Households with pets, children and mostly hard floors want the daily sweeping and wiping done while they are out. They need a self-driving robot vacuum and mop that picks up dust, hair and crumbs, loosens dried drips instead of only wetting them, and charges itself. It also vacuums short rugs. It must find its way in dark rooms, stay off stairs, touch furniture gently, and pass under beds and between chair legs. The owner empties dust, fills water and clears hair from the main sweeping parts without tools.

It works indoors at 5 to 40 °C, among dust, hair and spilt water. It must meet IEC 60335-1 and 60335-2-2; any laser must be class 1.

It parks on an existing dock. Two sprung contacts, 100 mm apart and 57 mm behind the robot's front edge, press up on it about 10 mm above the floor and give 20 V, 1.2 A.

The maker is a household-appliance firm with its own press shop, moulding, machining, painting and assembly. Its regular suppliers cover castings, sheet metal, rubber, textiles, springs, motors, batteries and electronics.

| Target or limit | Value |
|---|---|
| Yearly volume | 100,000 |
| Gap it must pass under | 110 mm |
| Circle in which its rigid parts turn on the spot | 400 mm |
| Mass, empty | 4.5 kg at most |
| Supply | 14.4 V battery, 53 W mean over a run |
| Run on one charge | 1.4 h |
| Travel speed | 0.25 m/s at least |
| Suction | 4,500 Pa at least |
| Dust | 220 ml at least, 0.1 kg |
| Water | 240 ml |
| Door sill it must cross | 20 mm |
| Force on furniture before it reacts | 5 N at most |

# The design

**Fitting under the bed and between the chair legs**

The turning circle settles the outline. A square front sweeps corners well, but its corners must lie within 200 mm of the turning centre, which leaves a body only 283 mm wide if it reaches as far ahead as to each side. A round body with its wheels on the middle axis turns in its own outline, so I take a disc of 350 mm. The mop plate stands 3 mm further out at the tail, which with its sideways stroke makes the circle 358 mm.

Height is set by how it finds its way. A camera aimed at the ceiling would save the 17 mm that a turret adds to the 80 mm dome, but it is blind in the dark. I choose a spinning laser. Battery, main board and scanner stack up to 97 mm.

The run needs 53 W × 1.4 h = 74 Wh. One string of four 3.2 Ah cells holds 46 Wh, so there are two strings: 14.4 V × 6.4 Ah = 92.2 Wh. Cells of 2.6 Ah would hold 74.9 Wh, which leaves no reserve for the cut-off or for ageing. The pack, 135 × 38 × 38 mm, lies across the nose. The main roller lies between the wheels, the bin just behind it, then the fan. The water goes into a crescent at the tail, between radii of 149 and 175 mm. A single drawer for dust and water would be one thing to pull out, but it would move the dust further from the roller. Here the air has a short way to the bin, and the bin lifts out under a lid.

**Staying on the floor and getting over the sill**

The bumper's lower edge is at 20.5 mm, just above the sill. Behind it a ramp of 0.55 in 1 leads down to the belly at 10 mm. Rigid wheels would hang in the air once the nose is up, so each 68 mm wheel sits on a swinging arm that drops 28 mm. A tension spring pulls with 15.6 N, 43 mm above the pivot. The axle is 55 mm ahead of it, so the tyre gets 15.6 × 43 / 55 = 12.2 N. Near full drop the spring still pulls about 9 N.

Loaded, the robot weighs 4.24 kg, or 42 N. The springs carry 24 N; mop, caster and roller unit share the rest. If 12 N of it lies on the pad, with friction of 0.5, the drag is 6 N. The tyres grip with about 0.6 × 24 = 14 N.

Each arm is also the gearbox. Three spur stages give 52/12 × 46/12 × 46/12 = 63.7:1, so 6,000 rpm becomes 94 rpm, or 0.34 m/s unloaded; I plan on 0.30. The mop's drag asks 0.1 N m a wheel, the tyre slips near 0.25, and the drive is set for 0.2 with peaks of 0.55. With 75% efficiency the peak asks 11.5 mN m of a motor that stalls at 25. Arms and covers are PA6-GF30, because they hold shafts and bushes in line. The gears are acetal and PA6, and the axle is headed steel in two sintered bushes.

**Dust from floor to bin**

A fixed roller would press too hard on one floor and miss the next. The whole roller unit therefore hangs on two trunnions 40 mm ahead of the roller and lies on the floor by its weight. It drops 2.1 mm and rises 3.1 mm, and a silicone boot follows. The 164 mm roller turns at 9,000 / 7.46 = 1,207 rpm. Its peak of 0.1 N m is 12.6 W at the roller, before losses in the gears; the motor is rated at 18 W. A sealed ball bearing carries the driven end, a steel journal in a sintered bush the other.

The roller can't reach the rim, so one side brush at the front right sweeps dirt inward. It needs 0.03 N m, with peaks of 0.05; its gearmotor gives 0.06.

Air passes bin, pleated filter and duct before it meets the fan, so the impeller stays clean. The fan is a bought 50 W blower of 5,000 Pa on rubber grommets. It blows through a foam-lined duct to the left side vent. Nine bars of 2 mm in the duct's 56 mm window keep fingers from the impeller while the bin is out: (56 − 18) / 10 leaves gaps of 3.8 mm. Five bars would stop an adult's fingers, but their gaps of nearly 8 mm would let a small child's through. The closer bars cost some suction.

**Scrubbing with one plate**

Two spinning discs have at most 96 mm of depth at the tail, so together they would cover no more than 192 mm. One plate with a 291 mm pad covers more and needs one motor. An eccentric of 1.5 mm shakes it sideways by 3 mm, 430 times a minute. Even 6 N of drag asks only 6 × 1.5 = 9 mN m, and the gearmotor gives 30. A peristaltic pump delivers up to 4 ml/min. To make 240 ml last 84 minutes it must average 2.9, so it runs part of the time.

**Touch, sight and stairs**

The front half of the rim slides back 3.5 mm on two springs of 0.19 N/mm and trips a switch after 3.2 mm. The springs then push with 2 × (0.95 + 0.61) = 3.1 N; levers and friction come on top. The turret has its own sprung guard with 1.8 mm of travel, since it meets furniture that the bumper passes under. Six cliff sensors look down. The scanner needs 2 mN m at its head, which is 0.4 at its motor through a 5:1 belt.

**Moulding 100,000 a year**

At this volume nearly all the structure is injection moulded. Chassis and bottom cover enclose the lithium pack, so they are flame-retardant ABS V0; the belly is 3.5 mm thick. Most visible parts are ABS, bin and tank polycarbonate. The housings of wheels and roller and the scanner's base are PBT-GF30.

Chassis and top shell shrink differently. The farthest screw towers are 137 mm from the middle, where a difference of 0.3% is 0.4 mm. Their cups are therefore slotted toward the axis, with 0.55 mm of room each way along the slot and 0.15 mm across it. The shell stays centred.

**Wires, assembly and cleaning**

Motors at their limits draw 2 × 0.7 for the wheels, 1.5 for the roller, 2 × 0.4 for side brush and mop, and 3.5 for the fan: 7.2 A before pump and scanner. A 10 A fuse and four 3 A pins a pole cover that. Sockets stand round the main board's edge. Those of scanner and range strip have an empty way each, so neither plug fits a neighbour's socket. The top shell's loom is long enough to plug in with the shell held 90 mm up.

The chassis is filled from above: roller unit, wheel arms and their housings, gearmotors, pump, fan, board, scanner. The tank slides on with its mop plate, then the top assembly closes the body with eight screws from below; the rear two are driven through holes in the plate. Pad, bumper, battery, roller, side brush and caster follow.

Bin, tank, pad, roller, caster and side brush come out by hand. Hair gathers under the side brush, and a screw there would call for a screwdriver. Its hub therefore clicks over a rubber ring in a neck of the motor's shaft, the same ring that holds the caster. The battery cover has four screws.

**Check against the brief**

- Gap: met, 97 mm of 110. Turning circle: met, 358 mm of 400 with the mop at the end of its stroke; the soft bristles reach about 40 mm past the rim.
- Mass: met, 3.9 kg of 4.5.
- Supply: met, 14.4 V. Run: met with a fresh pack, which gives 92.2 / 53 = 1.74 h. Cut-off and ageing may take a fifth of it, which is to be checked on aged cells. That would leave 1.39 h and miss the 1.4, so the pack would then need larger cells or the robot a lower mean draw. At full suction, 80 W, the pack lasts 1.15 h.
- Speed: met, 0.30 m/s against 0.25; the mop's drag takes 2.1 of each motor's 25 mN m, so about 8% of the 0.34.
- Suction: the fan is rated at 5,000 Pa; what reaches the roller is to be tested.
- Dust: met, about 250 ml against 220. Water: met, about 265 ml of room for 240.
- Sill: to be tested. It has to be taken on the run, and the bumper clears it by only 0.5 mm. The push that the ramp asks has to be worked out against the 8 N that the mop's drag leaves of the tyres' 14, and the lower strip raised if it catches.
- Touch force: to be tested at the front, where I expect about 4 N in a slow touch. At 0.30 m/s the last 0.3 mm of travel pass in 1 ms, so the range sensors must have slowed the robot first. Missed at the tail: nothing senses a touch there, and the tyres can push with 14 − 6 = 8 N, or with all 14 N when the mop plate is off for rugs. So the controller is to back up only along the track it came by, where no furniture stood, and otherwise to turn on the spot. What has moved in behind the robot since then still gets the full push, so the tail needs a touch switch of its own, which isn't in the model yet. Turns close to a wall, where the mop plate reaches 4 mm past the rim, have to be tested.
- Dock: met; the pads are 100 mm apart, 57 mm behind the front edge, at 9.6 mm.
- Safety standards, 5 to 40 °C, stairs, pick-up on floors and short rugs, finding its way in the dark and dried drips: to be tested.
- Laser class 1: specified for the scanner's ranging module; not shown for the 3D sensor and the range strip, whose suppliers must state it.
- Cleaning without tools: met for bin, tank, pad, roller, caster and side brush. The side brush's hold on rugs has to be tested.
- Volume: the moulds and bought parts are chosen for 100,000 a year.

Some weak spots stay open. The mop doesn't lift, so the owner takes off its plate before rugs are cleaned; the buyer has yet to say whether that will do. Only the right side sweeps along skirting. Charging at 1 A takes more than six hours. The tyre clears its arch by 2.4 mm at the upper stop, so packed dirt could rub; if a trial with grit shows it, the tyre must be smaller. There is no brake and no separate stop button: the controller cuts the drivers and shorts the wheel motors. What happens when the controller itself fails has to be worked out under IEC 60335-1.

design.py (build123d, millimetres) builds the pieces and their assembly, and ends with product, the parts list, where each made piece names the folder of its shop programs. Its other words: bodies: what moves as one, the first standing still; joins: how the copies of a body hold; joints: a tree, each at 0 in the pose drawn; stops: copies that meet at the end of a range; loops: pins that close a linkage; couples: gears, screws, belts and cables; followers: pushed along until they touch; rolls: how it runs on the floor; springs: their two ends; cables: drawn only; order: each copy with the way it comes from, and how far; show: about six seconds of the product at work; along: threaded on before the wire is fixed; slings: cloth or cord fast to two bodies; limbs: a latch, tab or flap that bends as part of its piece; yearly: how many are made in a year; spec: the ratings, loads, sizes and flows of such a product; drives: what moves each axis; tools: tool points with their payload. Part 1 of 4:

FILE: design.py
"""Robot vacuum and mop, 350 mm. The nose points to -y; the robot's left side is +x."""
import functools
import math

from build123d import *


DRAFT, FINE = 1, 0.6  # degrees: usual draft, and on tall ribs and cores
HULL, WALL, SKIN, THIN = 3.5, 3, 2.2, 2  # belly, frame and rim, deck and tank, inner parts
SIDES = (1, -1)  # left, right


def both(*points):
    """Each point on the left side, and its twin on the right."""
    return [(s * x, *rest) for x, *rest in points for s in SIDES]


def polar(r, degrees, x=0, y=0):
    return x + r * math.cos(math.radians(degrees)), y + r * math.sin(math.radians(degrees))


def tan(degrees):
    return math.tan(math.radians(degrees))


def swung(y, z, degrees, pivot):
    """Where a point of a wheel's arm or of the roller unit lies when it has turned so far about its pivot at this y."""
    return polar(math.hypot(y - pivot, z - PIVOT_Z), math.degrees(math.atan2(z - PIVOT_Z, y - pivot)) + degrees, pivot, PIVOT_Z)


# Thread-forming screws 2.9 and 2.2: pilot, clearance and boss
PILOT, CLEAR, BOSS, SUNK_D = 2.3, 3.3, 6.5, 5.5
PILOT_S, CLEAR_S, BOSS_S, PILOT_PC = 1.75, 2.5, 5, 1.87  # polycarbonate takes a wider pilot

# The rim, common to bumper, side panels and tank
RADIUS, HEIGHT = 175, 97
RIM_LOW, RIM_WIDEST, RIM_TOP = 20.5, 24.5, 78.5
RIM_MID, RIM_NECK = (173.9, 51), (171.3, 77.3)
LIP_R, LIP_LOW, LIP_TOP = 161.5, 73.2, 75.4
BUMPER_END, PANEL_FRONT, PANEL_REAR, TANK_FRONT = 6, 14, 110, 110.6
STRIP_LOW, STRIP_TOP, STRIP_END, STRIP_CORNER = 25.5, 32.8, -20, 5
STRIP_R, STRIP_SENSORS = RADIUS - 2.6, (-161, -144, -119, -97, -83, -61, -36, -19)  # inner face, and the sensors' angles
WINDOW_W, WINDOW_H, WINDOW_Z = 81, 39.5, 54.5
EYE_W, EYE_H, EYE_R, EYE_Y = 60, 28, 10, -165  # face of the 3D sensor
EYE_PLAY = (2.5, 1)  # beside and above it: struck at one side, the bumper swings 2.1 across
VENT_ANGLE, VENT_Z, VENT_ROW, VENT_PITCH, VENT_PAIR, VENT_DENT = 22.4, 49.5, 4.6, 16.2, 2.9, 0.4
DOME_R, DOME_EDGE, DOME_TOP, SEAM_Y, SEAM_GAP, SEAM_BEVEL = 164, 78, 80.2, -25, 0.5, 35
TURRET_Y, TURRET_R, TURRET_BAND, TURRET_HOLE, TURRET_POST, HEAD_R = -72, 36.5, 88, 40, 5, 32
BUTTON_D, BUTTONS = 15, both((61.5, -73))

# Bumper guides, springs and switches
BUMPER_TRAVEL, SLEEVE_R, SLEEVE_ANGLES = 3.5, 168.4, (-156, -132, -106, -74, -48, -24)
SLEEVES = [polar(SLEEVE_R, a) for a in SLEEVE_ANGLES]
GUIDE_X, GUIDE_Y, GUIDE_D, GUIDE_TRAVEL = 163.4, -28, 4.4, 5
POCKET_X, POCKET_BACK, POCKET_Z = (47, 79), -124, 63
BUMP_SPRING_X, BUMP_SPRING_Y, BUMP_SPRING_D = 52, (-157, -140), 6
BUMP_SPRING_Z = POCKET_Z + BUMP_SPRING_D / 2 + 0.2
SWITCH_PITCH, SWITCH_T, SWITCH_HINGE, SWITCH_LIFT, SWITCH_PEG, SWITCH_PILOT = 6.5, 5.8, (-5.4, 5.3), 12.5, 1.9, 1.3
SWITCH_PRESSED = 6.1  # from the holes to the lever's tip, which switches at 6.4 and bottoms at 5.8; each stop is in the moulding that carries its switch
BUMP_SWITCH, PUSHER_X = (70, -136), (59.5, 68)
BUMP_STOP = BUMP_SWITCH[1] - SWITCH_PRESSED

# The turret's guard slides back on two springs, in a drained gutter of the top shell, and trips a switch
GUARD_TRAVEL, GUARD_FOOT, GUARD_RING, KERB_R, KERB_TOP, GUTTER_WALL = 1.8, 72.2, (36.7, 38), (32.8, 34), 75, 1.4
GUARD_TAB_Z, GUARD_TAB_W, GUARD_TAB_R, GUARD_EAR_Y = (74.2, 76.1), 8, 44.5, 16
GUARD_SPRING_X, GUARD_SPRING_Y, GUARD_SPRING_Z = 47, [TURRET_Y + GUARD_EAR_Y + y - BUMP_SPRING_Y[0] for y in BUMP_SPRING_Y], 72.8
GUARD_STOP = TURRET_Y + GUARD_TAB_R + GUARD_TRAVEL
TURRET_SWITCH, TURRET_SWITCH_Z, DRAIN_AT, DRAIN_Z = (5.3, GUARD_STOP + SWITCH_PRESSED), 63.6, polar(TURRET_R, 85, 0, TURRET_Y), 52

# Chassis
BELLY, BELLY_R, BELLY_SLOPE, NOSE_Y, NOSE_SLOPE, CHASSIS_TOP = 10, 146, 0.5, -142, 0.55, 24.8
FLOOR = BELLY + HULL
NOSE_R, FLANK_R, FLANK_Y, BAY_R, BAY_Y = 161, 171.5, -15, 148, 109.4
TOWERS, TOWER_TOP = both((33, -132), (120, -58), (79, 34), (93, 101)), 58.4
TOWER_CUP, TOWER_SLOT = 2, 0.8  # depth of the cup on each tower, and by how much cup and screw hole are longer than wide
PACK, PACK_Y, PACK_ROOF = (135, 38, 38), -79, 48.6
COVER_SCREWS = both((76.5, PACK_Y + 18.5), (76.5, PACK_Y - 18.5))
PACK_PLUG_X, PACK_PLUG_Z, PACK_WINDOW = 78.5, 41, (23, 6.6)
CLIFF_R, CLIFF_ANGLES, CLIFF_SEAT, CLIFF_REAR, CLIFF_NOSE = 152, (-156, -115, -65, -24), 22, both((75, 56)), (14, 5)
CONTACTS, CONTACT_W, CONTACT_L, CONTACT_T = both((50, -118)), 14, 16, 0.4
CONTACT_LEG_W, CONTACT_TAB, CONTACT_HOLE = 8, 5, 1.6
SPEAKER_AT, SPEAKER_D = (101, -84), 28
EYE_POSTS, EYE_SEAT = both((37, -149)), 40
# Bulkheads and floor ribs from (x, y) to (x, y), with the height of the free edge
CHASSIS_RIBS = [*[(s * x0, y0, s * x1, y1, z) for s in SIDES for x0, y0, x1, y1, z in
                  ((70, -57.4, 120, -57.4, 40), (30, -110, 33, -132, 40), (93, 74, 93, 101, 36), (93, 84, 142, 84, 36), (33, -132, 37, -149, 36),
                   (76, -107, 76, -122, 36), (76, -107, 70, -100, 46), (112, 84, 112, 108, 22))],
                (-95, 77, -76, 77, 52), (-48, 77, -26, 77, 52), (-21, 90, -21, 140, 46), (-30, -50, 30, -50, 52), (-30, -50, -92, -50, 22), (-60, 112, -60, 129, 46), (-86, 112, -50, 112, 46),
                (120, -58, 120, -88, 46), (76, -107, 100, -107, 36), (75, 72, 75, 98, 36), (68, 117, 81, 117, 46)]

# Top shell
PLATE_LOW, PLATE_TOP, PLATE_R, LEDGE_TOP, LEDGE_R, SKIRT_END = 72.9, 75.4, 146, 73, 165, 20
CUPS, CUP_FLOOR = [(0, -139), *both((86, -113), (95, -42))], 67
PANEL_SCREW_R, PANEL_SCREW_ANGLES = 158, (17, 33)
PANEL_SCREWS = [polar(PANEL_SCREW_R, a) for a in PANEL_SCREW_ANGLES]
HINGE_X, HINGE_Y, HINGE_Z, HINGE_W, HINGE_SEAT, LID_OPEN = 73, -30, 75.5, 28, 77.2, 92
NECK_R, HINGE_TAB, TAB_FLOOR, TRUNNION_D, TRUNNION_L = (7.6, 12.6), 32, 71.6, 4, 4
MAGNET_AT, MAGNET_Z = (-40, 124), 74.4
RESET_AT = (-40, -8)
SHELL_RIBS = [*[(s * x0, y0, s * x1, y1, z) for s in SIDES for x0, y0, x1, y1, z in ((44, -100, 80, -100, 64), (96, -72, 124, -72, 68.5), (92, 80, 119, 80, 65.5), (16, -22, 16, 15, 68.5))],
              (-16, 10, 64, 10, 68.5), (-90, 81, 0, 81, 70.5), (-10, 75, -10, 142, 66), (-72, 104, -10, 104, 66)]
KEYS, KEY_Z, KEY_BOARD, KEY_SCREW, KEY_H, KEY_TRAVEL = [*BUTTONS, RESET_AT], 66.4, (30, 20), 11, 4.3, 0.25

# Main board
BOARD_Z, BOARD_T, BOARD_X, BOARD_Y, BOARD_TAB, BOARD_NOTCH = 55, 1.6, 82, (-112, -58), (38, -44), (13.5, -105)
SCANNER_LEGS, BOARD_SCREWS = both((30, -107), (30, -50)), both((76, -107))

# Wheel modules
WHEEL_D, WHEEL_W, WHEEL_X, HUB_D, LUGS, LUG_H = 68, 20, 116, 58, 20, 2
AXLE_Z, PIVOT_Y, PIVOT_Z, ARM_X, ARM_SLOPE = WHEEL_D / 2, 55, 23, 127, 8.5
ARM_RISE, ARM_DROP = -1, 29  # the arms ride on their springs, clear of both stops, so that mop and caster bear
MODULE, PINION, CLUSTER, OUTPUT, SHIFT = 0.6, 12, 46, 52, 0.3
STAGE, LAST_STAGE = MODULE * (PINION + CLUSTER) / 2, MODULE * (PINION + OUTPUT) / 2
ARM_SHAFTS = (0, LAST_STAGE, LAST_STAGE + STAGE, LAST_STAGE + 2 * STAGE)  # axle, two clusters, motor
ARM_LOBES = ((ARM_SHAFTS[0], 19), (ARM_SHAFTS[2], 17.2), (ARM_SHAFTS[3], 13.5))
ARM_DEPTH, GEAR_LEVELS, GEAR_FACE, GEAR_PIN = 17, (2.6, 7.3, 12), 4, (0.8, 18)  # the pins' start and length
INNER_BUSH, OUTER_BUSH, BUSH_Z, PIVOT_END = (5, 9, 5), (4, 8, 4), (-3, 15.2), 3
ARM_SCREWS = ((-14.5, 14.5), (21, -16), (63.5, 9.5))
HORN_Y, HORN_Z, HORN_R, SPRING_X, SPRING_POST_Y, SPRING_D, PEG_D = 60, 66, 4.5, 137, -30, 7.5, 4.6
PEG_TIP, PEG_STUD = SPRING_D / 2 + 0.15, 4  # from the spring's axis to the screw head or push-on washer that keeps each hook on its peg
WELL = [(104, -38), (148.5, -38), (148.5, -8), (154, -2), (154, 36), (148.5, 42), (148.5, 68.5), (89, 68.5), (89, 27), (104, 27)]
WELL_EARS, WELL_ROOF = ((114, -44.5), (112, 75), (97, 20)), 70.8  # the tyre clears its arch by 2.4 at the upper stop
SHELF = swung(*polar(ARM_SHAFTS[2], ARM_SLOPE, 0, AXLE_Z), ARM_RISE, PIVOT_Y)[1] + ARM_LOBES[1][1]
DROP_SWITCH = (148.5, swung(HORN_Y, HORN_Z, ARM_DROP, PIVOT_Y)[0] - HORN_R - SWITCH_PRESSED)
CASTER_Y, CASTER_TRAIL, CASTER_D, CASTER_W, CASTER_WELL, CASTER_ROOF, CASTER_STEM = -128, 7.5, 24, 14, 42, 28, 45
CASTER_SKIRT, CASTER_SKID, CASTER_NOTCH, GRIP_RING, GRIP_CORD = 13, 2.6, 21, 3.6, 1
CASTER_HUB, CASTER_HUB_D, CASTER_LAND, STEM_D, STEM_L, STEM_Z = 32, 7.4, 5, 3, 22, 25.5  # the fork swivels on a steel stem and the land on top of its hub

# Roller unit
ROLLER_Y, ROLLER_Z, ROLLER_D, ROLLER_L, ROLLER_CORE, ROLLER_TWIST, SQUARE, SQUARE_L = -10, 20, 40, 164, 20, 24, 6, 6.7
VANE_L = ROLLER_L - 4
TUNNEL_R, TUNNEL_X, CASE_X, CASE_DEPTH, CASE_SLOPE = 21.5, (-96.5, 84.5), 86.7, 11.6, 140
R_MODULE, R_PINION, R_CLUSTER, R_OUTPUT = 0.8, 13, 42, 30
CASE_SHAFTS = (0, R_MODULE * (R_PINION + R_OUTPUT) / 2, R_MODULE * (2 * R_PINION + R_OUTPUT + R_CLUSTER) / 2)
CASE_LOBES = tuple(zip(CASE_SHAFTS, (15.5, 20.3, 14.5)))
CASE_EARS, CASE_EAR_Z, CASE_EAR_R, CASE_SCREWS = (-43, 14.5), 18.5, 3.4, ((-3, 29.5), (-41, 36), (11.5, 12))
ROLLER_BEARING, ROLLER_BEARING_Z, SPIGOT_D, SPIGOT_L = (12, 21, 5), -3, 25, 4.2  # 6801, sealed
ROLLER_PIN, ROLLER_PIN_IN, ROLLER_BUSH, ROLLER_BUSH_Z = (4, 16), 9, (4.04, 8, 4), -1.5
# The unit hangs on two trunnions ahead of it and lies on the floor by its weight, 2 N; the roller drops 2.1 and rises 3.1
FLOAT_Y, FLOAT_RANGE, FLOAT_STOP, CRADLE_X, FLOAT_PIN = -50, (-3, 4.5), (50, 24.5), (102, 106), 4
HATCH_Y = (-39.5, 19.5)  # its opening in the belly
CATCH_X, CATCH_Y, CATCH_Z = (66, 69), (-35, 15), 21
COVER_Y, COVER_FLANGE, COVER_LOW, COVER_SKID, LIP_Y = (-47, -38.5, 17.5), BELLY - 1, BELLY - 2.4, 3.6, ROLLER_Y + 18.5
BRUSH_AT, BRUSH_REACH, BRUSH_ANGLE = (-102, -95), 76, 203
GEARMOTOR_SEAT, GEARMOTOR_SCREW, BRUSH_SHAFT, MOP_SHAFT = 16.4, 8.5, 11, 8.5

# Bin, fan and ducts
BIN_X, BIN_Y, BIN_TOP, BIN_LEAN = 65, (26.5, 69), PLATE_TOP - THIN, 3
INLET, OUTLET = (0, 32, 58, 18), (22.5, 27.5, 56, 14)  # x and z of the middle, width, height
BOOT_Y, BOOT_WALL, BOOT_FOLD, CUFF, CUFF_WALL, CUFF_T, CUFF_STRETCH = (14, 21.5), 0.5, 7.7, 2, 1.2, 1.8, 0.55  # the boot between the roller unit and the bin's bay
FRAME_X, FRAME_TOP, FRAME_EAR, FRAME_EAR_TOP = 36, 47.7, (3, 1.2), 40
FLAP_LAP, FLAP_ROOT, FLAP_T, FLAP_OPEN = 2, 5, 1, 70
FILTER_X, FILTER_Y, FILTER_TOP, FILTER_PORT, RAIL_LEAN = (-18, 57), 56.5, 67, (19.5, 41.25, 64, 42), 0.5
HOOK_X, HOOK_Y, HOOK_Z = 68.8, 54, 60  # the catches of the bin's lid
GASKET_T, GASKET_GAP, GASKET_RIM = 3, 2, 5
DUCT_X, DUCT_REAR, DUCT_FOOT, DUCT_TOP, DUCT_SCREWS = (-17, 64), 131, FLOOR + GASKET_GAP, 39, ((-20.5, 82), (0, 136.5), (69, 80), (69, 108))
DUCT_BARS, DUCT_BAR_PITCH = 9, 5.8  # across the duct's window: with the bin out, they keep even a child's fingers from the impeller
GROMMET_BORE, GROMMET_HOLE, GROMMET_D, GROMMET_FLANGE, GROMMET_PANEL = 5, 8, 12, 1.8, 1.5
FAN_AT, FAN_R, FAN_Z, FAN_EAR, FAN_EAR_ANGLES = (24, 107), 31, DUCT_TOP + GROMMET_FLANGE, 37.5, (25, 155, 220)
FAN_POST_TOP = FAN_Z + GROMMET_PANEL + GROMMET_FLANGE
NOZZLE_X, NOZZLE_Y, NOZZLE_Z, NOZZLE, LINER = 68, 84, 50.5, (17, 15), (15, 62, 4)

# Scanner, inside
SCAN_Z, SCAN_MOTOR_Y, BEARING_Z, PLATTER_Z, BELT_Z, BELT_R, SCAN_ANGLE = 63, -48, 66.3, 74, 69, (5.2, 26), -29
LENS_X, LENS_Z, PULLEY_H = 10.5, 83.5, 4.4

# Tank and mop
TANK_R, TANK_FOOT_R, TANK_ROOF, WING_X, WING_Y, TONGUE_X = 149, 164, 73.4, 138, 90, 80
WELD_Z, TANK_RIB = RIM_WIDEST - 0.4, (58.5, 3.2)  # the land under the weld's energy director; start and sweep of the rib inside the top bead
NOTCH_X, NOTCH_Z, LATCH_FLOOR, LATCH_Z, LATCH_TRAVEL, LATCH_POSTS = 25, 66, 54, 66, 3, both((15, 157))
FILL_AT, VALVE_X, VALVE_Z, VALVE_Y, VALVE_D = polar(157.5, 58), -36, 18, 146.2, 7
MOP_R, MOP_FRONT, MOP_X, PAD_T, MOP_RIM, MOP_GUIDES = 178, 82, 146, 2, 7.5, [(0, 158), *both((82, 133))]
MOP_TIP, MOP_NOSE, MOP_EDGE, MOP_STEP = 75, 9.2, 6.2, (96, 101)
MOP_RIDGE_R, MOP_RIDGE_ANGLES, MOP_RIDGE_W, MOP_BOSS, MOP_BOSS_D = 163.5, (34, 49), 9, (68, 153), 12
MOP_HUMP_R, MOP_HUMP_X, MOP_NOTCH = (163, 171), (20, 52), (5, 167)
CORD_Y, CORD_Z, CORD_D, CHANNEL_L = 85, 4.4, 2.5, 40
KEYHOLE, KEYHOLE_D, TAPE, TAPES = 9, 8.6, (50, 16, 0.8), both((40, 98), (40, 136))
CRANK_AT, CRANK_THROW, CRANK_D, DRIPS = (-62, 90), 1.5, 12, both((80, 106))
PUMP_Y, PUMP_OUTLET, PUMP_SCREWS = (100, 136), 38, ((VALVE_X, 107), (VALVE_X, 129))


# ---------------------------------------------------------------- features


def cut(*solids):
    add(list(solids), mode=Mode.SUBTRACT)


def keep(solid):
    add(solid, mode=Mode.INTERSECT)


def post(x, y, z0, z1, d, draft=DRAFT):
    """A round feature, d across at z0, that tapers toward z1."""
    plane, high = Plane((x, y, z0), x_dir=(1, 0, 0), z_dir=(0, 0, z1 - z0)), abs(z1 - z0)
    return Solid.make_cone(d / 2, d / 2 - high * tan(draft), high, plane) if draft else Solid.make_cylinder(d / 2, high, plane)


def boss(x, y, tip, root, d, draft=FINE):
    """A round feature, d across at its tip."""
    return post(x, y, tip, root, d, -draft)


def pin(x, y, z0, z1, d):
    return post(x, y, z0, z1, d, 0)


def cored(x, y, mouth, bottom, d):
    """A hole that a tapered core pin leaves, d across at its mouth."""
    return post(x, y, mouth, bottom, d, FINE)


def bore(x, y, mouth, bottom, d, lead=0.3):
    """A seat without draft, with a lead-in at its mouth."""
    return ring([(0, mouth), (d / 2 + lead, mouth), (d / 2, mouth + math.copysign(lead, bottom - mouth)), (d / 2, bottom), (0, bottom)]).moved(Pos(x, y))


def rod(start, way, length, d):
    return Solid.make_cylinder(d / 2, length, Plane(start, z_dir=way))


def sink(x, y, face, through, head=SUNK_D, d=CLEAR):
    """A countersunk hole from z = face to z = through."""
    way = math.copysign(1, through - face)
    return ring([(0, face - way), (head / 2, face - way), (head / 2, face), (d / 2, face + way * (head - d) / 2), (d / 2, through), (0, through)]).moved(Pos(x, y))


def shape(points, plane=Plane.XY):
    """A face through points: (u, v) a corner, (u, v, r) a rounded corner, (u, v, "arc") the middle of an arc."""
    with BuildSketch(plane) as face:
        with BuildLine():
            for a, b, c in zip(points, points[1:] + points[:1], points[2:] + points[:2]):
                if b[-1] == "arc":
                    ThreePointArc(a[:2], b[:2], c[:2])
                elif a[-1] != "arc":
                    Line(a[:2], b[:2])
        make_face()
        for u, v, r in (p for p in points if len(p) == 3 and p[2] != "arc" and p[2] > 0):
            fillet(face.vertices().sort_by_distance((u, v, 0))[0], r)
    return face.sketch.face()


def ring(profile, start=0, sweep=360):
    """A profile (r, z) revolved about z, from the angle start."""
    return Solid.revolve(shape(profile, Plane.XZ), sweep, Axis.Z).rotate(Axis.Z, start)


def grown(points, by, r=0):
    """A counter-clockwise polygon moved outward, its corners rounded."""
    out = []
    for a, b, c in zip(points[-1:] + points[:-1], points, points[1:] + points[:1]):
        u, v = (Vector(b[:2]) - Vector(a[:2])).normalized(), (Vector(c[:2]) - Vector(b[:2])).normalized()
        mitre = Vector(u.Y + v.Y, -u.X - v.X) * (by / (1 + u.dot(v)))
        radius = b[2] if len(b) == 3 else r
        out.append((b[0] + mitre.X, b[1] + mitre.Y, radius and max(radius + math.copysign(1, u.cross(v).Z) * by, 0.5)))
    return out


def raised(face, z0, z1, draft=DRAFT):
    """A face extruded from z0 to z1 with draft."""
    face, high = face if face.normal_at().Z > 0 else -face, abs(z1 - z0)
    solid = Solid.extrude_taper(face, (0, 0, high), draft) if draft else Solid.extrude(face, (0, 0, high))
    return (solid if z1 > z0 else solid.mirror(Plane.XY)).translate((0, 0, z0))


def prism(points, z0, z1, r=0, draft=DRAFT, grow=0):
    """A polygon, at size on z0, that tapers toward z1; with a negative draft it widens."""
    if draft < 0:
        return prism(points, z1, z0, r, -draft, grow - abs(z1 - z0) * tan(draft))
    return raised(shape(grown(list(points), grow, r)), z0, z1, draft)


def block(x0, x1, y0, y1, z0, z1, r=0, draft=DRAFT, grow=0):
    (x0, x1), (y0, y1) = sorted((x0, x1)), sorted((y0, y1))
    return prism([(x0, y0), (x1, y0), (x1, y1), (x0, y1)], z0, z1, r, draft, grow)


def box(x0, x1, y0, y1, z0, z1, r=0):
    return block(x0, x1, y0, y1, z0, z1, r, 0)


def rib(x0, y0, x1, y1, tip, root, thick):
    """A rib between two points of the plan, so thick at its free edge."""
    place = Pos(x0, y0) * Rot(0, 0, math.degrees(math.atan2(y1 - y0, x1 - x0)))
    return block(0, math.hypot(x1 - x0, y1 - y0), -thick / 2, thick / 2, tip, root, 0, -FINE).moved(place)


def across(points, x0, x1):
    """A profile (y, z) extruded along x."""
    return Solid.extrude(shape(points, Plane.YZ.offset(x0)), (x1 - x0, 0, 0))


def facing(y, way=1):
    """The place of a feature that is drawn in (x, z) and raised from y along the way +1 or -1."""
    return Plane((0, y, 0), x_dir=(-way, 0, 0), z_dir=(0, way, 0)).location


def lobed(lobes, grow=0):
    """The outline round circles (x, r) on the x axis."""
    lobes = [(x, r + grow) for x, r in lobes]
    leans = [math.degrees(math.acos((a[1] - b[1]) / (b[0] - a[0]))) for a, b in zip(lobes, lobes[1:])]
    upper = []
    for k, lean in enumerate(leans):
        if k:
            upper.append((*polar(lobes[k][1], (leans[k - 1] + lean) / 2, lobes[k][0]), "arc"))
        upper += [polar(r, lean, x) for x, r in lobes[k:k + 2]]
    lower = [(u, -v, *rest) for u, v, *rest in upper]
    return shape([*lower, (sum(lobes[-1]), 0, "arc"), *upper[::-1], (lobes[0][0] - lobes[0][1], 0, "arc")])


def teeth(module, count, shift, z0, z1):
    """Involute spur teeth, 20 degrees, with backlash. A pinion has a tooth on +x, a wheel a gap."""
    pitch = module * count / 2
    base, tip, root = pitch * math.cos(math.radians(20)), pitch + module * (1 + shift), pitch - module * (1.25 - shift)
    involute = lambda r: math.tan(math.acos(base / r)) - math.acos(base / r)
    half = lambda r: math.degrees(module * (math.pi / 2 + 2 * shift * tan(20) - 0.1) / (2 * pitch) + involute(pitch) - involute(max(r, base)))
    low, points = max(base, root), []
    for k in range(count):
        a = 360 / count * (k + 0.5 * (shift < 0))
        flank = [(root,)] * (root < base) + [(low,), ((low + tip) / 2, "arc"), (tip,)]
        points += [(*polar(r, a - half(r)), *kind) for r, *kind in flank] + [(*polar(r, a + half(r)), *kind) for r, *kind in flank[::-1]]
    edges = [Edge.make_three_point_arc(a[:2], b[:2], c[:2]) if b[-1] == "arc" else Edge.make_line(a[:2], b[:2])
             for a, b, c in zip(points, points[1:] + points[:1], points[2:] + points[:2]) if a[-1] != "arc"]
    return raised(Face(Wire(edges)), z0, z1, 0)


def handed(part):
    """The right-hand twin of a left-hand piece."""
    with BuildPart() as twin:
        add(part)
        mirror(about=Plane.YZ, mode=Mode.REPLACE)
    return twin.part


# ---------------------------------------------------------------- outer shells

RIM_OUTSIDE = [(RADIUS - 0.9, RIM_LOW), (RADIUS - 0.2, RIM_LOW + 1.8, "arc"), (RADIUS, RIM_WIDEST), (*RIM_MID, "arc"), RIM_NECK,
               (RIM_NECK[0] - 0.7, RIM_TOP - 0.1, "arc"), (RIM_NECK[0] - 1.9, RIM_TOP - 0.3)]


def flank(inset, low=RIM_LOW):
    """The rim's curve (r, z), so far inside its outer face."""
    return [(RADIUS - inset + 0.06, low), (RADIUS - inset, RIM_WIDEST), (RIM_MID[0] - inset, RIM_MID[1], "arc"), (RIM_NECK[0] + 0.55 - inset, LIP_LOW)]


def within(inset, low=RIM_LOW - 1):
    """All that lies so far inside the rim's outer face, up to the lip."""
    return ring([(0, low), *flank(inset, low), (0, LIP_LOW)], 90)


def rim(start, sweep):
    """Wall, top bead and the lip that runs under deck and lid."""
    return ring([*RIM_OUTSIDE, (167.6, LIP_TOP + 0.1), (LIP_R, LIP_TOP - 0.1), (LIP_R, LIP_LOW + 0.2), *flank(WALL)[::-1]], start, sweep)


def strip_gap(grow=0):
    """What the dark strip and the lower strip take out of the bumper."""
    return across([(-200, 0), (STRIP_END + grow + 0.5, 0), (STRIP_END + grow, STRIP_TOP + grow, STRIP_CORNER + grow), (-200, STRIP_TOP + grow)], -200, 200)


def window(grow=0, back=EYE_Y + 1, deep=16):
    half, high = WINDOW_W / 2 + grow, WINDOW_H / 2 + grow
    return block(-half, half, WINDOW_Z - high, WINDOW_Z + high, 0, deep, high - 1, -DRAFT).moved(facing(back, -1))


def make_bumper():
    with BuildPart() as bumper:
        add(rim(172, 196))
        keep(across([(-200, RIM_LOW - 0.1), (BUMPER_END + 0.1, RIM_LOW - 0.1, 4), (BUMPER_END - 0.8, RIM_TOP + 0.1, 2), (-200, RIM_TOP + 0.1)], -200, 200))
        cut(strip_gap(), window())
        for angle in SLEEVE_ANGLES:  # lugs for the lower strip
            lug = post(SLEEVE_R, 0, STRIP_TOP + 7, STRIP_TOP, BOSS_S + 0.2) + block(SLEEVE_R, RADIUS - 1.5, -1, 1, STRIP_TOP + 7, STRIP_TOP)
            add(lug.rotate(Axis.Z, angle))
        cut(*[pin(x, y, STRIP_TOP, STRIP_TOP + 8, PILOT_S) for x, y in SLEEVES])
        for s in SIDES:  # spring seats and switch pushers
            x, z = -s * BUMP_SPRING_X, BUMP_SPRING_Z
            add([block(x - 1, x + 1, z - 3, z + 3, 0, -5.6, 0, -DRAFT).moved(facing(BUMP_SPRING_Y[0])), post(x, z, -5.3, 3.5, 4.4, 2).moved(facing(BUMP_SPRING_Y[0]))])
            add(block(-s * PUSHER_X[0], -s * PUSHER_X[1], POCKET_Z + 2, POCKET_Z + 3.8, 0, -20, 0, -FINE).moved(facing(BUMP_STOP - BUMPER_TRAVEL)) & within(WALL - 1))
    return bumper.part


def make_dark_strip():
    """Clear to infrared. Each range sensor looks out of a pocket, through a window 1.2 thick."""
    with BuildPart() as strip:
        add(ring([(STRIP_R, STRIP_LOW), (RADIUS - 0.05, STRIP_LOW), (RADIUS - 0.25, STRIP_TOP), (STRIP_R + 0.1, STRIP_TOP)], 180, 180))
        keep(across([(-200, 0), (STRIP_END + 0.35, 0), (STRIP_END - 0.1, STRIP_TOP - 0.05, STRIP_CORNER), (-200, STRIP_TOP - 0.05)], -200, 200))
        cut(*[block(STRIP_R - 1, STRIP_R + 1.15, -2.8, 2.8, STRIP_LOW + 1.8, STRIP_TOP, 0, -FINE).rotate(Axis.Z, a) for a in STRIP_SENSORS])
    return strip.part


def make_lower_strip():
    flange = RIM_LOW + THIN
    with BuildPart() as strip:
        add(ring([*RIM_OUTSIDE[:3], (RADIUS - 0.03, STRIP_LOW), (RADIUS - SKIN, STRIP_LOW), (RADIUS - SKIN - 0.1, flange), (SLEEVE_R - 3.4, flange), (SLEEVE_R - 3.4, RIM_LOW)], 180, 180))
        for s in SIDES:  # pegs that run in the chassis
            add([box(s * (GUIDE_X - 3), s * (GUIDE_X + 3), GUIDE_Y - 4, GUIDE_Y + 4, RIM_LOW, flange, 1.5), boss(s * GUIDE_X, GUIDE_Y, CHASSIS_TOP + 1.5, flange, GUIDE_D)])
        add(ring([(SLEEVE_R - 3.2, flange), (SLEEVE_R - 1.3, flange), (SLEEVE_R - 1.4, flange + 4), (SLEEVE_R - 3.1, flange + 4)], 194, 152))  # stiffens the flange
        keep(across([(-200, 0), (STRIP_END - 0.1, 0), (STRIP_END - 0.1, RIM_WIDEST), (STRIP_END - 0.3, 40), (-200, 40)], -200, 200))
        add([post(x, y, flange, STRIP_TOP, 6.7, FINE) for x, y in SLEEVES])
        cut(*[post(x, y, RIM_LOW, STRIP_TOP - THIN, 4.5, FINE) for x, y in SLEEVES], *[pin(x, y, RIM_LOW, STRIP_TOP, CLEAR_S) for x, y in SLEEVES])
    return strip.part


def funnel(back=0):
    """The front window's hollow, which opens from the sensor's face; set back, it is the wall round it."""
    with BuildPart() as hollow:
        for y, w, h, r in ((EYE_Y, EYE_W + 2 * EYE_PLAY[0] + 1, EYE_H + 2 * EYE_PLAY[1] + 1, EYE_R + 0.5), (EYE_Y - 11, 92, 38.6, 19)):
            with BuildSketch(Plane.XZ.offset(-y - back)):
                with Locations((0, WINDOW_Z)):
                    RectangleRounded(w + back, h + back, r + back / 2)
        loft(ruled=True)
    return hollow.part


def make_front_window():
    wide, high = EYE_W / 2 + EYE_PLAY[0], EYE_H / 2 + EYE_PLAY[1]
    with BuildPart() as bezel:
        add(window(-0.15))
        keep(ring([(0, 30), (RADIUS - 0.2, 30), (*RIM_MID, "arc"), RIM_NECK, (0, RIM_NECK[1])], 90))
        cut(ring([(0, 30), (RADIUS - 0.2 - THIN, 30), (RIM_MID[0] - THIN, RIM_MID[1], "arc"), (RIM_NECK[0] - THIN, RIM_NECK[1]), (0, RIM_NECK[1])], 90))
        add(funnel(THIN) & within(1) & window(-0.4, EYE_Y + THIN))
        cut(funnel(), box(-wide, wide, WINDOW_Z - high, WINDOW_Z + high, -1, 4, EYE_R).moved(facing(EYE_Y)))
    return bezel.part


def vent_triangle(u, z, size, way, through):
    """One triangle of a vent that faces +x: a hole, or only a dent in the curved wall."""
    wall = math.sqrt((RADIUS - (z - RIM_WIDEST) * 0.016 - (z - RIM_WIDEST) ** 2 / 970) ** 2 - u * u)
    tangent = Pos(wall, u, z) * Rot(0, -1 - (z - RIM_WIDEST) / 8.5, 0) * Rot(0, 0, math.degrees(u / RADIUS))
    triangle = across([polar(size, 90 - 90 * way + a, u, z) for a in (0, 120, 240)], wall - 6, wall + 3)
    return triangle if through else triangle & box(-VENT_DENT, 9, -9, 9, -9, 9).moved(tangent)


def vent_pattern():
    """Across, height, size, way and whether it goes through, for each triangle of a vent."""
    for row in range(-4, 5):
        for column in range(-3, 4):
            for way in SIDES:
                arc = (column + 0.5 * (row % 2 == 0)) * VENT_PITCH + way * VENT_PAIR
                rank = max(abs(row), 1 + sum(abs(arc) > VENT_PITCH * k for k in (1.5, 2, 2.5)))
                if abs(arc) < 3 * VENT_PITCH:
                    yield RADIUS * math.sin(arc / RADIUS), VENT_Z + row * VENT_ROW, (3.4, 3, 2.7, 2.1)[rank - 1], way, rank < 3


@functools.cache
def make_left_panel():
    with BuildPart() as panel:
        add(rim(2, 44))
        keep(across([(PANEL_FRONT - 0.1, RIM_LOW - 0.1, 4), (PANEL_REAR + 0.2, RIM_LOW - 0.1, 2), (PANEL_REAR - 0.6, RIM_TOP + 0.1, 1), (PANEL_FRONT + 0.8, RIM_TOP + 0.1, 2)], 0, 200))
        add([box(PANEL_SCREW_R - 5, LIP_R + 2, -6, 6, LEDGE_TOP, LIP_TOP - 0.2, 2).rotate(Axis.Z, a) for a in PANEL_SCREW_ANGLES])  # tabs
        cut(*[sink(x, y, LIP_TOP - 0.2, LEDGE_TOP) for x, y in PANEL_SCREWS])
        cut(*[vent_triangle(*place).rotate(Axis.Z, VENT_ANGLE) for place in vent_pattern()])
    return panel.part


def make_right_panel():
    return handed(make_left_panel())


def sag(r, edge, depth):
    """How far a sphere falls off at r, if it falls by depth at the radius edge."""
    radius = (edge * edge + depth * depth) / (2 * depth)
    return radius - math.sqrt(radius * radius - r * r)


def dome_z(r):
    return DOME_TOP - sag(r, DOME_R, DOME_TOP - DOME_EDGE)


def dome(way):
    """The shallow dome ahead of the seam (-1) or behind it (+1), thickest in the middle."""
    edge, mid, low = DOME_R - 1, DOME_R / 2, DOME_TOP - HULL
    with BuildPart() as shell:
        add(ring([(0, DOME_TOP), (mid, dome_z(mid), "arc"), (edge, dome_z(edge)), (DOME_R - 0.3, DOME_EDGE - 0.3, "arc"), (DOME_R, DOME_EDGE - 1),
                  (DOME_R, DOME_EDGE - SKIN), (mid, low - sag(mid, DOME_R, low - DOME_EDGE + SKIN), "arc"), (0, low)], -90 * way))
        seam = lambda z: (SEAM_Y + way * SEAM_GAP / 2 + (DOME_TOP - z) * tan(SEAM_BEVEL), z)
        keep(across([seam(70), (200 * way, 70), (200 * way, 90), seam(90)], -200, 200))
    return shell.part


def deck_recesses(grow=0):
    """Room for the buttons' flanges and the hinges."""
    half, roof = HINGE_W / 2 + TRUNNION_L + 0.4 + grow, HINGE_Z + TRUNNION_D / 2 + 0.25 + grow  # the roof keeps the trunnions down
    return [*[pin(x, y, 70, PLATE_TOP + 2.1 + grow, 19 + 2 * grow) for x, y in BUTTONS], *[box(x - half, x + half, HINGE_Y - 3.5 - grow, SEAM_Y + 4, 70, roof) for x, in both((HINGE_X,))]]


def make_deck():
    with BuildPart() as deck:
        add(dome(-1))
        cut(pin(0, TURRET_Y, 70, 90, 2 * TURRET_HOLE), *[pin(x, y, 70, 90, BUTTON_D + 0.4) for x, y in BUTTONS], *deck_recesses())
        for x, y in CUPS:
            inside = dome_z(math.hypot(x, y)) - SKIN
            add(boss(x, y, CUP_FLOOR, inside + 1, 6))
            cut(cored(x, y, CUP_FLOOR, inside, PILOT))
    return deck.part


def make_lid():
    with BuildPart() as lid:
        add(dome(1))
        cut(*[box(x - HINGE_W / 2 - 0.1, x + HINGE_W / 2 + 0.1, SEAM_Y - 1, HINGE_Y + HINGE_TAB + 0.1, PLATE_TOP, HINGE_SEAT) for x, in both((HINGE_X,))])  # seats of the hinges
        add(pin(*MAGNET_AT, MAGNET_Z, DOME_EDGE - 0.5, 8.4))
        cut(pin(*MAGNET_AT, MAGNET_Z, MAGNET_Z + 2, 6.05))
    return lid.part


def make_lid_hinge():
    """A goose neck about its trunnions, which lie along z; x points to the tail, y up."""
    (inner, outer), half, hub = NECK_R, HINGE_W / 2, TRUNNION_D / 2
    seat, heel = HINGE_SEAT - HINGE_Z, TAB_FLOOR - THIN - HINGE_Z
    with BuildPart() as hinge:
        add(ring([(inner, 0), (outer, 0), (outer - 0.25, half), (inner + 0.25, half)], -LID_OPEN - 33, LID_OPEN + 37))
        spoke = [(-3, -0.5, 1.6), (outer + 1, heel - 4, 1), (outer + 3.2, heel), (outer - 2.5, heel), (outer - 2.5, heel + 2), (-0.4, hub + 0.6, 1.6)]
        add(prism(spoke, 0, half, 0, FINE).rotate(Axis.Z, -LID_OPEN))  # its heel stops under the floor of the tab's pocket
        add(prism([(inner + 0.4, -0.3), (outer - 1, -3.2), (HINGE_TAB, seat - 1.6), (HINGE_TAB, seat), (inner + 0.4, seat)], 0, half, 0, FINE))
        add(post(0, 0, 0, half + TRUNNION_L, TRUNNION_D + 0.3, FINE))
        mirror(about=Plane.XY)
    return hinge.part


def make_button():
    top, flange, stem = dome_z(math.hypot(*BUTTONS[0])) + 0.2, PLATE_TOP + 0.6, KEY_Z + BOARD_T + KEY_H
    dish = BUTTON_D / 2 - 0.3
    with BuildPart() as button:
        add(ring([(0, stem), (1.4, stem), (1.5, top - 1.8), (BUTTON_D / 2 - 1.6, top - 1.8), (BUTTON_D / 2 - 1.5, flange), (9, flange), (9, flange + 1),
                  (BUTTON_D / 2, flange + 1), (BUTTON_D / 2, top - 0.3), (dish, top), (dish / 2, top - 0.25 + sag(dish / 2, dish, 0.25), "arc"), (0, top - 0.25)]))
    return button.part


def guard_cone(inset=0):
    return post(0, 0, RIM_TOP - 4, HEIGHT, 2 * (TURRET_R + 0.25 - inset))


def make_turret_guard():
    (inner, outer), (low, top), tab, root = GUARD_RING, GUARD_TAB_Z, GUARD_TAB_W / 2, KERB_TOP + 0.5
    with BuildPart() as guard:
        add(guard_cone())
        fillet(guard.edges().sort_by(Axis.Z)[-1], 0.8)
        cut(post(0, 0, RIM_TOP - 4, HEIGHT - 4, 2 * TURRET_R - 4), pin(0, 0, HEIGHT - 4, HEIGHT, 2 * TURRET_R - 7), pin(0, 0, HEIGHT - THIN, HEIGHT, 2 * TURRET_R - 4.4))
        half = TURRET_POST / 2
        pillar = across([(-half, root), (half, root), (half + 0.2, TURRET_BAND, 1.8), (half + 3, TURRET_BAND), (half + 3, TURRET_BAND + 1),
                         (-half - 3, TURRET_BAND + 1), (-half - 3, TURRET_BAND), (-half - 0.2, TURRET_BAND, 1.8)], 30, 40)
        cut(pin(0, 0, RIM_TOP - 4, TURRET_BAND, 90).cut(*[pillar.rotate(Axis.Z, a) for a in (30, 150, 270)]))
        add(ring([(inner + 0.1, GUARD_FOOT), (outer, GUARD_FOOT), (outer + 0.05, low), (outer - 0.05, RIM_TOP), (inner, RIM_TOP)]))
        add([block(TURRET_R - 0.6, TURRET_R + 1, -half, half, RIM_TOP - 0.2, root).rotate(Axis.Z, a) for a in (30, 150, 270)])
        # Tabs that run under the deck, with the springs' seats and the switch's finger
        seat = GUARD_SPRING_X + BUMP_SPRING_D / 2
        tabs = box(-tab, tab, -GUARD_TAB_R, GUARD_TAB_R, low, top) + box(-seat, seat, GUARD_EAR_Y - GUARD_TAB_W, GUARD_EAR_Y, low, top)
        add((tabs - pin(0, 0, low, top, inner + outer)).solids())
        add([block(s * (seat - BUMP_SPRING_D), s * seat, GUARD_EAR_Y - THIN, GUARD_EAR_Y, low, GUARD_SPRING_Z - 2.8, 0, FINE) for s in SIDES])
        add(block(-tab, tab, GUARD_TAB_R - THIN, GUARD_TAB_R, low, TURRET_SWITCH_Z + 0.9, 0, FINE))
    return guard.part


def make_turret_cap():
    with BuildPart() as cap:
        Cylinder(TURRET_R - 2.3, THIN, align=(Align.CENTER, Align.CENTER, Align.MIN))
        chamfer(cap.edges().filter_by(GeomType.CIRCLE), 0.3)
    return cap.part


# ---------------------------------------------------------------- tank and mop


def behind(y, z0, z1):
    """All that lies behind a tank end at y on the weld, with draft toward z1."""
    return across([(y, z0), (200, z0), (200, z1), (y + abs(z1 - z0) * tan(0.7), z1)], -200, 200)


def tank_room(inset=SKIN):
    """The water's room above the weld."""
    top = TANK_ROOF - inset
    return ring([(TANK_R + inset, RIM_WIDEST), (RADIUS - inset, RIM_WIDEST), (RIM_MID[0] - inset, RIM_MID[1], "arc"), (RIM_NECK[0] + 0.85 - inset, top),
                 (TANK_R + inset + 0.6, top)], 30, 120) & behind(TANK_FRONT + inset, RIM_WIDEST, 90)


def latch_pocket(grow=0):
    return block(-NOTCH_X + 1, NOTCH_X - 1, 140, 180, RIM_TOP + 1, LATCH_FLOOR - grow, 0, DRAFT, grow)


def make_tank_top():
    with BuildPart() as tank:
        add(ring([(TANK_R, RIM_WIDEST), *RIM_OUTSIDE[2:], (167.6, LIP_TOP), (166, TANK_ROOF), (TANK_R + 0.6, TANK_ROOF)], 30, 120))
        keep(behind(TANK_FRONT, RIM_WIDEST, 90))
        add(ring([(DOME_R + 0.9, TANK_ROOF - 0.5), (169.5, TANK_ROOF - 0.5), (169.5, RIM_TOP - 1.5), (DOME_R + 1.1, RIM_TOP - 1.5, 0.6)], *TANK_RIB))
        cut(tank_room() - latch_pocket(SKIN))
        cut(latch_pocket() & boss(0, 0, LATCH_FLOOR - 1, 90, 2 * (RIM_NECK[0] - 0.9)))
        cut(facing(160) * box(-NOTCH_X, NOTCH_X, NOTCH_Z, 90, 0, 20, 2) - pin(0, 0, 0, 90, 2 * LIP_R + 10))  # finger notch
        add([boss(x, y, LATCH_Z + THIN, LATCH_FLOOR - 1, BOSS_S) for x, y in LATCH_POSTS])
        add([block(x - 0.8, x + 0.8, 152, 171, LATCH_Z - LATCH_TRAVEL, LATCH_FLOOR - 1, 0, -FINE) for x, in both((6,))])  # the latch's stops
        cut(*[cored(x, y, LATCH_Z + THIN, LATCH_Z - 7, PILOT_PC) for x, y in LATCH_POSTS], pin(*FILL_AT, TANK_ROOF - 3, TANK_ROOF, 10))
    return tank.part

def tank_end():
    """Below the weld the tank's ends keep leaning the same way."""
    return behind(TANK_FRONT - RIM_WIDEST * tan(0.7), 0, 30)


def tank_sump(inset):
    """The tank below the weld, so far inside its outer faces."""
    knee, bulge = RIM_LOW + 1.5, (RADIUS - 4.2 - inset * 0.74, BELLY + 4.8 + inset * 0.55)
    return ring([(TANK_R + inset + 0.3, BELLY + min(inset, SKIN)), (TANK_FOOT_R - inset * 0.45, BELLY + min(inset, SKIN)), (*bulge, "arc"), (RADIUS - inset - 0.1, knee + inset * 0.1),
                 (RADIUS - inset, WELD_Z), (TANK_R + inset, WELD_Z)], 30, 120) & (behind(TANK_FRONT + inset, WELD_Z, 0) if inset else tank_end())


def energy_director():
    """A ridge of 60 degrees, all round the middle of the wall, which the horn melts down until the halves meet."""
    ridge = lambda u: [(u - 0.3, WELD_Z), (u + 0.3, WELD_Z), (u + 0.05, RIM_WIDEST + 0.04), (u - 0.05, RIM_WIDEST + 0.04)]
    inner, outer, front = TANK_R + SKIN / 2, RADIUS - SKIN / 2, TANK_FRONT + SKIN / 2
    ends = across(ridge(front), -200, 200) & ring([(inner - 0.2, 0), (outer + 0.2, 0), (outer + 0.2, 30), (inner - 0.2, 30)], 0, 180)
    return [*ends.solids(), *[ring(ridge(r), 30, 120) & box(-200, 200, front - 0.2, 200, 0, 30) for r in (inner, outer)]]


def valve_seat(grow=0):
    """The valve's hole, and the flat for its flange."""
    return rod((VALVE_X, VALVE_Y + WALL + 0.2, VALVE_Z), (0, -1, 0), 5, VALVE_D + grow) + rod((VALVE_X, VALVE_Y, VALVE_Z), (0, -1, 0), 100, VALVE_D + 3 + grow)


def make_tank_base():
    with BuildPart() as base:
        add(tank_sump(0))
        wing = ring([(155, BELLY), (TANK_FOOT_R, BELLY), (RADIUS - 5.9, BELLY + 4, "arc"), (RADIUS - 2.4, RIM_LOW - 1.1), (RADIUS - 5, RIM_LOW - 1.1), (TANK_FOOT_R - 0.9, BELLY + THIN), (155, BELLY + THIN)], 28, 124)
        add((wing & box(-WING_X, WING_X, WING_Y, TANK_FRONT + 2, 0, 30)).solids())
        lip = (tank_room(SKIN + 0.1) & box(-200, 200, 0, 200, RIM_WIDEST, RIM_WIDEST + 1.9)) - tank_room(SKIN + 1.2).translate((0, 0, -0.5))
        add([lip.translate((0, 0, WELD_Z - RIM_WIDEST)), *energy_director()])  # the lip locates the weld and keeps its flash out of the water
        cut(tank_sump(SKIN + 1.2))
        add([box(x - 7, x + 7, 113, 131, RIM_WIDEST - SKIN, WELD_Z, 2) & post(0, 0, 0, 30, 2 * TANK_R + 2, 0) for x, in both((TONGUE_X,))])
        for x, y in MOP_GUIDES:
            add([pin(x, y, MOP_RIM - 0.1, BELLY, 4.6), post(x, y, BELLY + 1, BELLY + 6.5, BOSS_S)])
            cut(pin(x, y, MOP_RIM - 0.1, BELLY + 5, PILOT_PC))
        add(block(VALVE_X - 5.5, VALVE_X + 5.5, VALVE_Y - 0.8, VALVE_Y + WALL, BELLY + 1, RIM_WIDEST - 1, 0, FINE) - pin(0, 0, 0, 30, 2 * TANK_R + 2))
        cut(valve_seat())
    return base.part


def make_tank_latch():
    top, rear = LATCH_Z + THIN, RIM_NECK[0] - 1.2
    with BuildPart() as latch:
        add(box(-22, 22, 150.6, 175, LATCH_Z, top, 1))
        keep(post(0, 0, LATCH_Z, 80, 2 * rear))
        add(block(-22, 22, 150, 175, top, 74.6) & ring([(rear - 7, top), (rear - 0.04, top), (rear - 0.2, 74.6, 1.2), (rear - 6.8, 74.6)], 70, 40))
        cut(block(-20, 20, 150, 175, LATCH_Z, 72.8) & ring([(rear - 5.1, LATCH_Z), (rear - 2, LATCH_Z), (rear - 2.2, 73), (rear - 4.9, 73)], 70, 40))
        add(across([(150.6, top), (153.6, top), (153.5, PLATE_LOW - 0.3), (152.9, PLATE_LOW - 0.3), (150.7, PLATE_LOW - 2.8)], -8, 8) & block(-8, 8, 140, 160, top, 80))  # hook
        add([post(x, y, LATCH_Z, LATCH_Z - 8, 7.8, FINE) for x, y in LATCH_POSTS])  # guide sleeves
        cut(*[boss(x, y, top, LATCH_Z - 8, BOSS_S + 0.3) for x, y in LATCH_POSTS])
    return latch.part


def make_tank_plug():
    with BuildPart() as plug:
        add(ring([(0.4, 0), (3.4, 0), (3.5, -4), (4.6, -4), (5.6, -2.7), (5.25, -SKIN), (5.25, 0), (7, 0), (7, 1.6), (0.4, 1.6)]))  # the pin hole vents the tank
    return plug.part


def mop_outline(inset, front, corner=0):
    x, r = MOP_X - inset, MOP_R - inset
    y = math.sqrt(r * r - x * x)
    return shape([(-x, front, corner), (x, front, corner), (x, y, 12 - inset), (0, r, "arc"), (-x, y, 12 - inset)])


def mop_ramp(back=0):
    """What lies under the plate and ahead of its ramp, which rides up a threshold."""
    return across([(MOP_FRONT + back, PAD_T), (MOP_TIP + back, MOP_NOSE - 1), (MOP_TIP - 30, MOP_NOSE - 1), (MOP_TIP - 30, -30), (MOP_FRONT + back, -30)], -200, 200)


def mop_hollows(grow=0):
    """The rooms that open to the pad: over the studs' heads, and under ridges, bosses and hump. Grown by a wall, they stand on the plate."""
    low, top, (first, last), (crest, foot) = PAD_T - 0.5, MOP_RIM + 0.2 + grow, MOP_RIDGE_ANGLES, MOP_HUMP_X
    half, (inner, outer) = MOP_RIDGE_W / 2 - THIN + grow, (MOP_HUMP_R[0] + THIN - grow, MOP_HUMP_R[1] - THIN + grow)
    flank = lambda r, s: [(r + s * (half + 0.2), low), (r + s * half, top - 0.5, half - 1.2)]
    ends = [ring([*flank(0, 1), (0, top - 0.5), (0, low)], start, 180).moved(Pos(*polar(MOP_RIDGE_R, a))) for a, start in ((first, first + 180), (last, last))]
    ridge = ring(flank(MOP_RIDGE_R, 1) + flank(MOP_RIDGE_R, -1)[::-1], first, last - first).fuse(*ends, glue=True, tol=1e-4)
    slope = prism([(-foot, low), (foot, low), (foot, top - 5), (crest, top), (-crest, top), (-foot, top - 5)], -200, 0, 0, 0).rotate(Axis.X, 90)
    hump = (slope & ring([(inner - 0.2, low), (outer + 0.2, low), (outer, top), (inner, top)], 0, 180)) - block(-MOP_NOTCH[0] - THIN + grow, MOP_NOTCH[0] + THIN - grow, 150, 190, top + 1, low, 0, DRAFT)
    return [*[block(x - 6.8, x + KEYHOLE + 6, y - 6.5, y + 6.5, low, top, 6, 3, grow) for x, y in MOP_GUIDES], ridge, ridge.mirror(Plane.YZ), *hump.solids(),
            *[post(x, y, low, top - 0.5, MOP_BOSS_D + 2 * (grow - THIN), 2) for x, y in both(MOP_BOSS)]]


def cord_channel(s, grow=0):
    """The pad's corded edge slides in from the side s."""
    place = Plane((s * (MOP_X + 0.5), CORD_Y, CORD_Z), x_dir=(0, -s, 0), z_dir=(-s, 0, 0)).location
    return (post(0, 0, 0, CHANNEL_L, CORD_D + 1.1 + 2 * grow, 0.5) + block(-0.95, 0.95, -CORD_Z, 0, 0, CHANNEL_L, 0, 0.5, grow)).moved(place)


def make_mop_plate():
    top, (cx, cy), (notch, deep), gap = PAD_T + 2.7, CRANK_AT, MOP_NOTCH, CRANK_D / 2 + 0.1
    flare = lambda by: [(gap + by + 3.2, MOP_TIP + 1), (gap + by, MOP_TIP + 8), (gap + by, cy + 10)]  # leads the eccentric in, wherever it stands
    with BuildPart() as plate:
        add(raised(mop_outline(0, MOP_TIP), PAD_T, MOP_NOSE, 2))
        cut(raised(mop_outline(THIN + 0.2, MOP_TIP + 2.8), MOP_NOSE, top) - mop_ramp(2.9))
        cut(across([(MOP_STEP[0], MOP_NOSE), (MOP_STEP[1], MOP_EDGE), (200, MOP_EDGE), (200, MOP_NOSE)], -200, 200))
        add([hollow & box(-200, 200, 0, 200, PAD_T, 20) for hollow in mop_hollows(THIN)])
        add([post(x, y, top - 0.5, MOP_NOSE - 1, 3) for x, y in both(polar(MOP_RIDGE_R + MOP_RIDGE_W / 2 + 0.5, MOP_RIDGE_ANGLES[0] + 1.5))])
        add([block(s * (MOP_X - CHANNEL_L - 1.5), s * (MOP_X - 1), MOP_FRONT - 2, CORD_Y + 3.5, top - 0.5, CORD_Z + 3.4) for s in SIDES])
        cut(prism(flare(0.4) + sided(flare(0.4), -1), BELLY, top).translate((cx, 0, 0)), block(cx - gap - 3.6, cx + gap + 3.6, MOP_TIP - 2, MOP_TIP + 1.2, BELLY, top))
        add([prism(sided(flare(2.2) + flare(0)[::-1], s), top - 0.5, MOP_NOSE - 0.2, 0, FINE).translate((cx, 0, 0)) for s in SIDES])  # the eccentric's slot
        cut(mop_ramp(), *mop_hollows(), *[cord_channel(s) for s in SIDES], block(-notch, notch, deep, MOP_R + 2, BELLY, top))
        # Keyholes: with the tank out, the plate slides aside and comes off its studs, for vacuuming alone
        cut(*[box(x - 2.5 - CRANK_THROW, x + KEYHOLE, y - 2.5, y + 2.5, 0, BELLY, 2.4) for x, y in MOP_GUIDES], *[pin(x + KEYHOLE, y, 0, BELLY, KEYHOLE_D) for x, y in MOP_GUIDES])
        # Holes for the drips and for a driver at the shell's rear screws, and seats for the hook tape
        cut(*[pin(x, y, 0, top, 8) for x, y in DRIPS + TOWERS[-2:]], *[box(x - TAPE[0] / 2 - 0.3, x + TAPE[0] / 2 + 0.3, y - TAPE[1] / 2 - 0.3, y + TAPE[1] / 2 + 0.3, 0, PAD_T + TAPE[2], 0.5) for x, y in TAPES])
    return plate.part


def make_mop_pad():
    with BuildPart() as pad:
        extrude(mop_outline(0.5, MOP_FRONT, 6), PAD_T, dir=(0, 0, 1))
    return pad.part


def make_mop_eccentric():
    with BuildPart() as cam:
        add([pin(0, CRANK_THROW, 0, 5, CRANK_D), pin(0, 0, 5, 7.9, 7.2)])
        cut(d_shaft(2.9, 7.9, 0.1), pin(0, 0, 0, 1.7, 4.4), pin(0, 0, 0, 3, 2.2))
        cut(ring([(3.9, 1.5), (5.8, 1.5), (5.8, 5), (3.9, 5)], 45, 90))
    return cam.part


def d_shaft(z0, z1, play=0):
    """The 4 mm shaft of a gearmotor, 3.5 over its flat."""
    return pin(0, 0, z0, z1, 4 + play) - box(-3, 3, 1.5 + play / 2, 3, z0, z1)


# ---------------------------------------------------------------- chassis and top shell


def plan(inset, z0, z1, lean, nose=NOSE_R, side=FLANK_R):
    """The body's outline, with its narrower nose and the tank's bay, at size on z1. It narrows toward z0 by the draft lean."""
    disc = lambda r, draft=lean: post(0, 0, z1, z0, 2 * (r - inset), draft)
    rear = disc(side) & block(-190, 190, FLANK_Y + inset, BAY_Y - inset, z1, z0, 0, lean)
    tail = disc(BAY_R) & box(-190, 190, 0, 190, z0, z1)
    return (disc(nose) & box(-190, 190, -190, 10, z0, z1)).fuse(rear, tail).clean()


def over_belly(inset):
    """All that lies so far over the belly, its sloping edge and the ramp under the nose, which rides up a 20 mm threshold."""
    rise, knee = BELLY + inset, BELLY_R - inset / 4
    foot = NOSE_Y + inset / 4
    ramp = across([(foot + 5, rise - 5 * NOSE_SLOPE), (foot - 45, rise + 45 * NOSE_SLOPE), (foot - 45, 0), (foot + 5, 0)], -99, 99)
    return ring([(0, rise), (knee, rise), (knee + 40, rise + 40 * BELLY_SLOPE), (knee + 40, 70), (0, 70)], 90) - ramp


def hull(inset=0):
    """The chassis as a tub, so far inside its outer faces."""
    return plan(inset, BELLY - 1, CHASSIS_TOP, DRAFT) & over_belly(inset)


CLIFFS = [*[Pos(*polar(CLIFF_R, a), CLIFF_SEAT) * Rot(0, 0, a + 90) for a in CLIFF_ANGLES], *[Pos(x, y, CLIFF_SEAT) * Rot(0, 0, 90) for x, y in CLIFF_REAR]]
PACK_PLUG = Pos(PACK_PLUG_X, PACK_Y, PACK_PLUG_Z) * Rot(180, 0, -90)


def chassis_rooms(grow=0):
    """The rooms that open to the floor; grown by a wall, they are the domes that stand in the chassis."""
    low, (long, wide, _) = BELLY - 1, PACK
    return [block(-long / 2 - 1.3, long / 2 + 1.3, PACK_Y - wide / 2 - 1.1, PACK_Y + wide / 2 + 1.1, low, PACK_ROOF + grow, 2, DRAFT, grow),
            block(long / 2 - 5, PACK_PLUG_X + 4.8, PACK_Y - PACK_WINDOW[0] / 2 - 2.2, PACK_Y + PACK_WINDOW[0] / 2 + 2.2, low, PACK_PLUG_Z + grow, 1.5, DRAFT, grow),
            post(0, CASTER_Y, low, CASTER_ROOF + grow, CASTER_WELL + 2 * grow), post(0, CASTER_Y, CASTER_ROOF - 1, CASTER_HUB + grow, CASTER_HUB_D + 1.6 + 2 * grow),
            *[post(x, y, low, GEARMOTOR_SEAT - WALL + grow, 26 + 2 * grow) for x, y in (BRUSH_AT, CRANK_AT)],
            *[block(-10, 10, -4.5, 4.5, low - CLIFF_SEAT, grow - WALL, 1.5, DRAFT, grow).moved(place) for place in CLIFFS],
            *[post(x, y, low, TOWER_TOP - WALL + grow, 7.6 + 1.6 * grow, FINE) for x, y in TOWERS],
            *[post(x, y, low, top - 12 + grow, 4.6 + 1.3 * grow, FINE) for x, y, top in chassis_posts() if (x, y) not in SCANNER_LEGS],
            *[block(x - 2.3, x + 2.3, y + math.copysign(2.3, y - PACK_Y), PACK_Y + math.copysign(wide / 2 + 3.6, y - PACK_Y), low, BOARD_Z - 12 + grow, 0, FINE, 0.65 * grow) for x, y in SCANNER_LEGS]]


def chassis_posts():
    return [*[(x, y, BOARD_Z) for x, y in SCANNER_LEGS + BOARD_SCREWS], *[(x, y, EYE_SEAT) for x, y in EYE_POSTS]]


def sided(points, s):
    """A left-hand outline on the side s, still counter-clockwise."""
    return [(s * x, y) for x, y in points][::s]


def catches():
    """x, y and the way that its ledge faces, for each catch of the brush cover."""
    return [(s * x, y, way) for x, y, way in zip(CATCH_X, CATCH_Y, (-1, 1)) for s in SIDES]
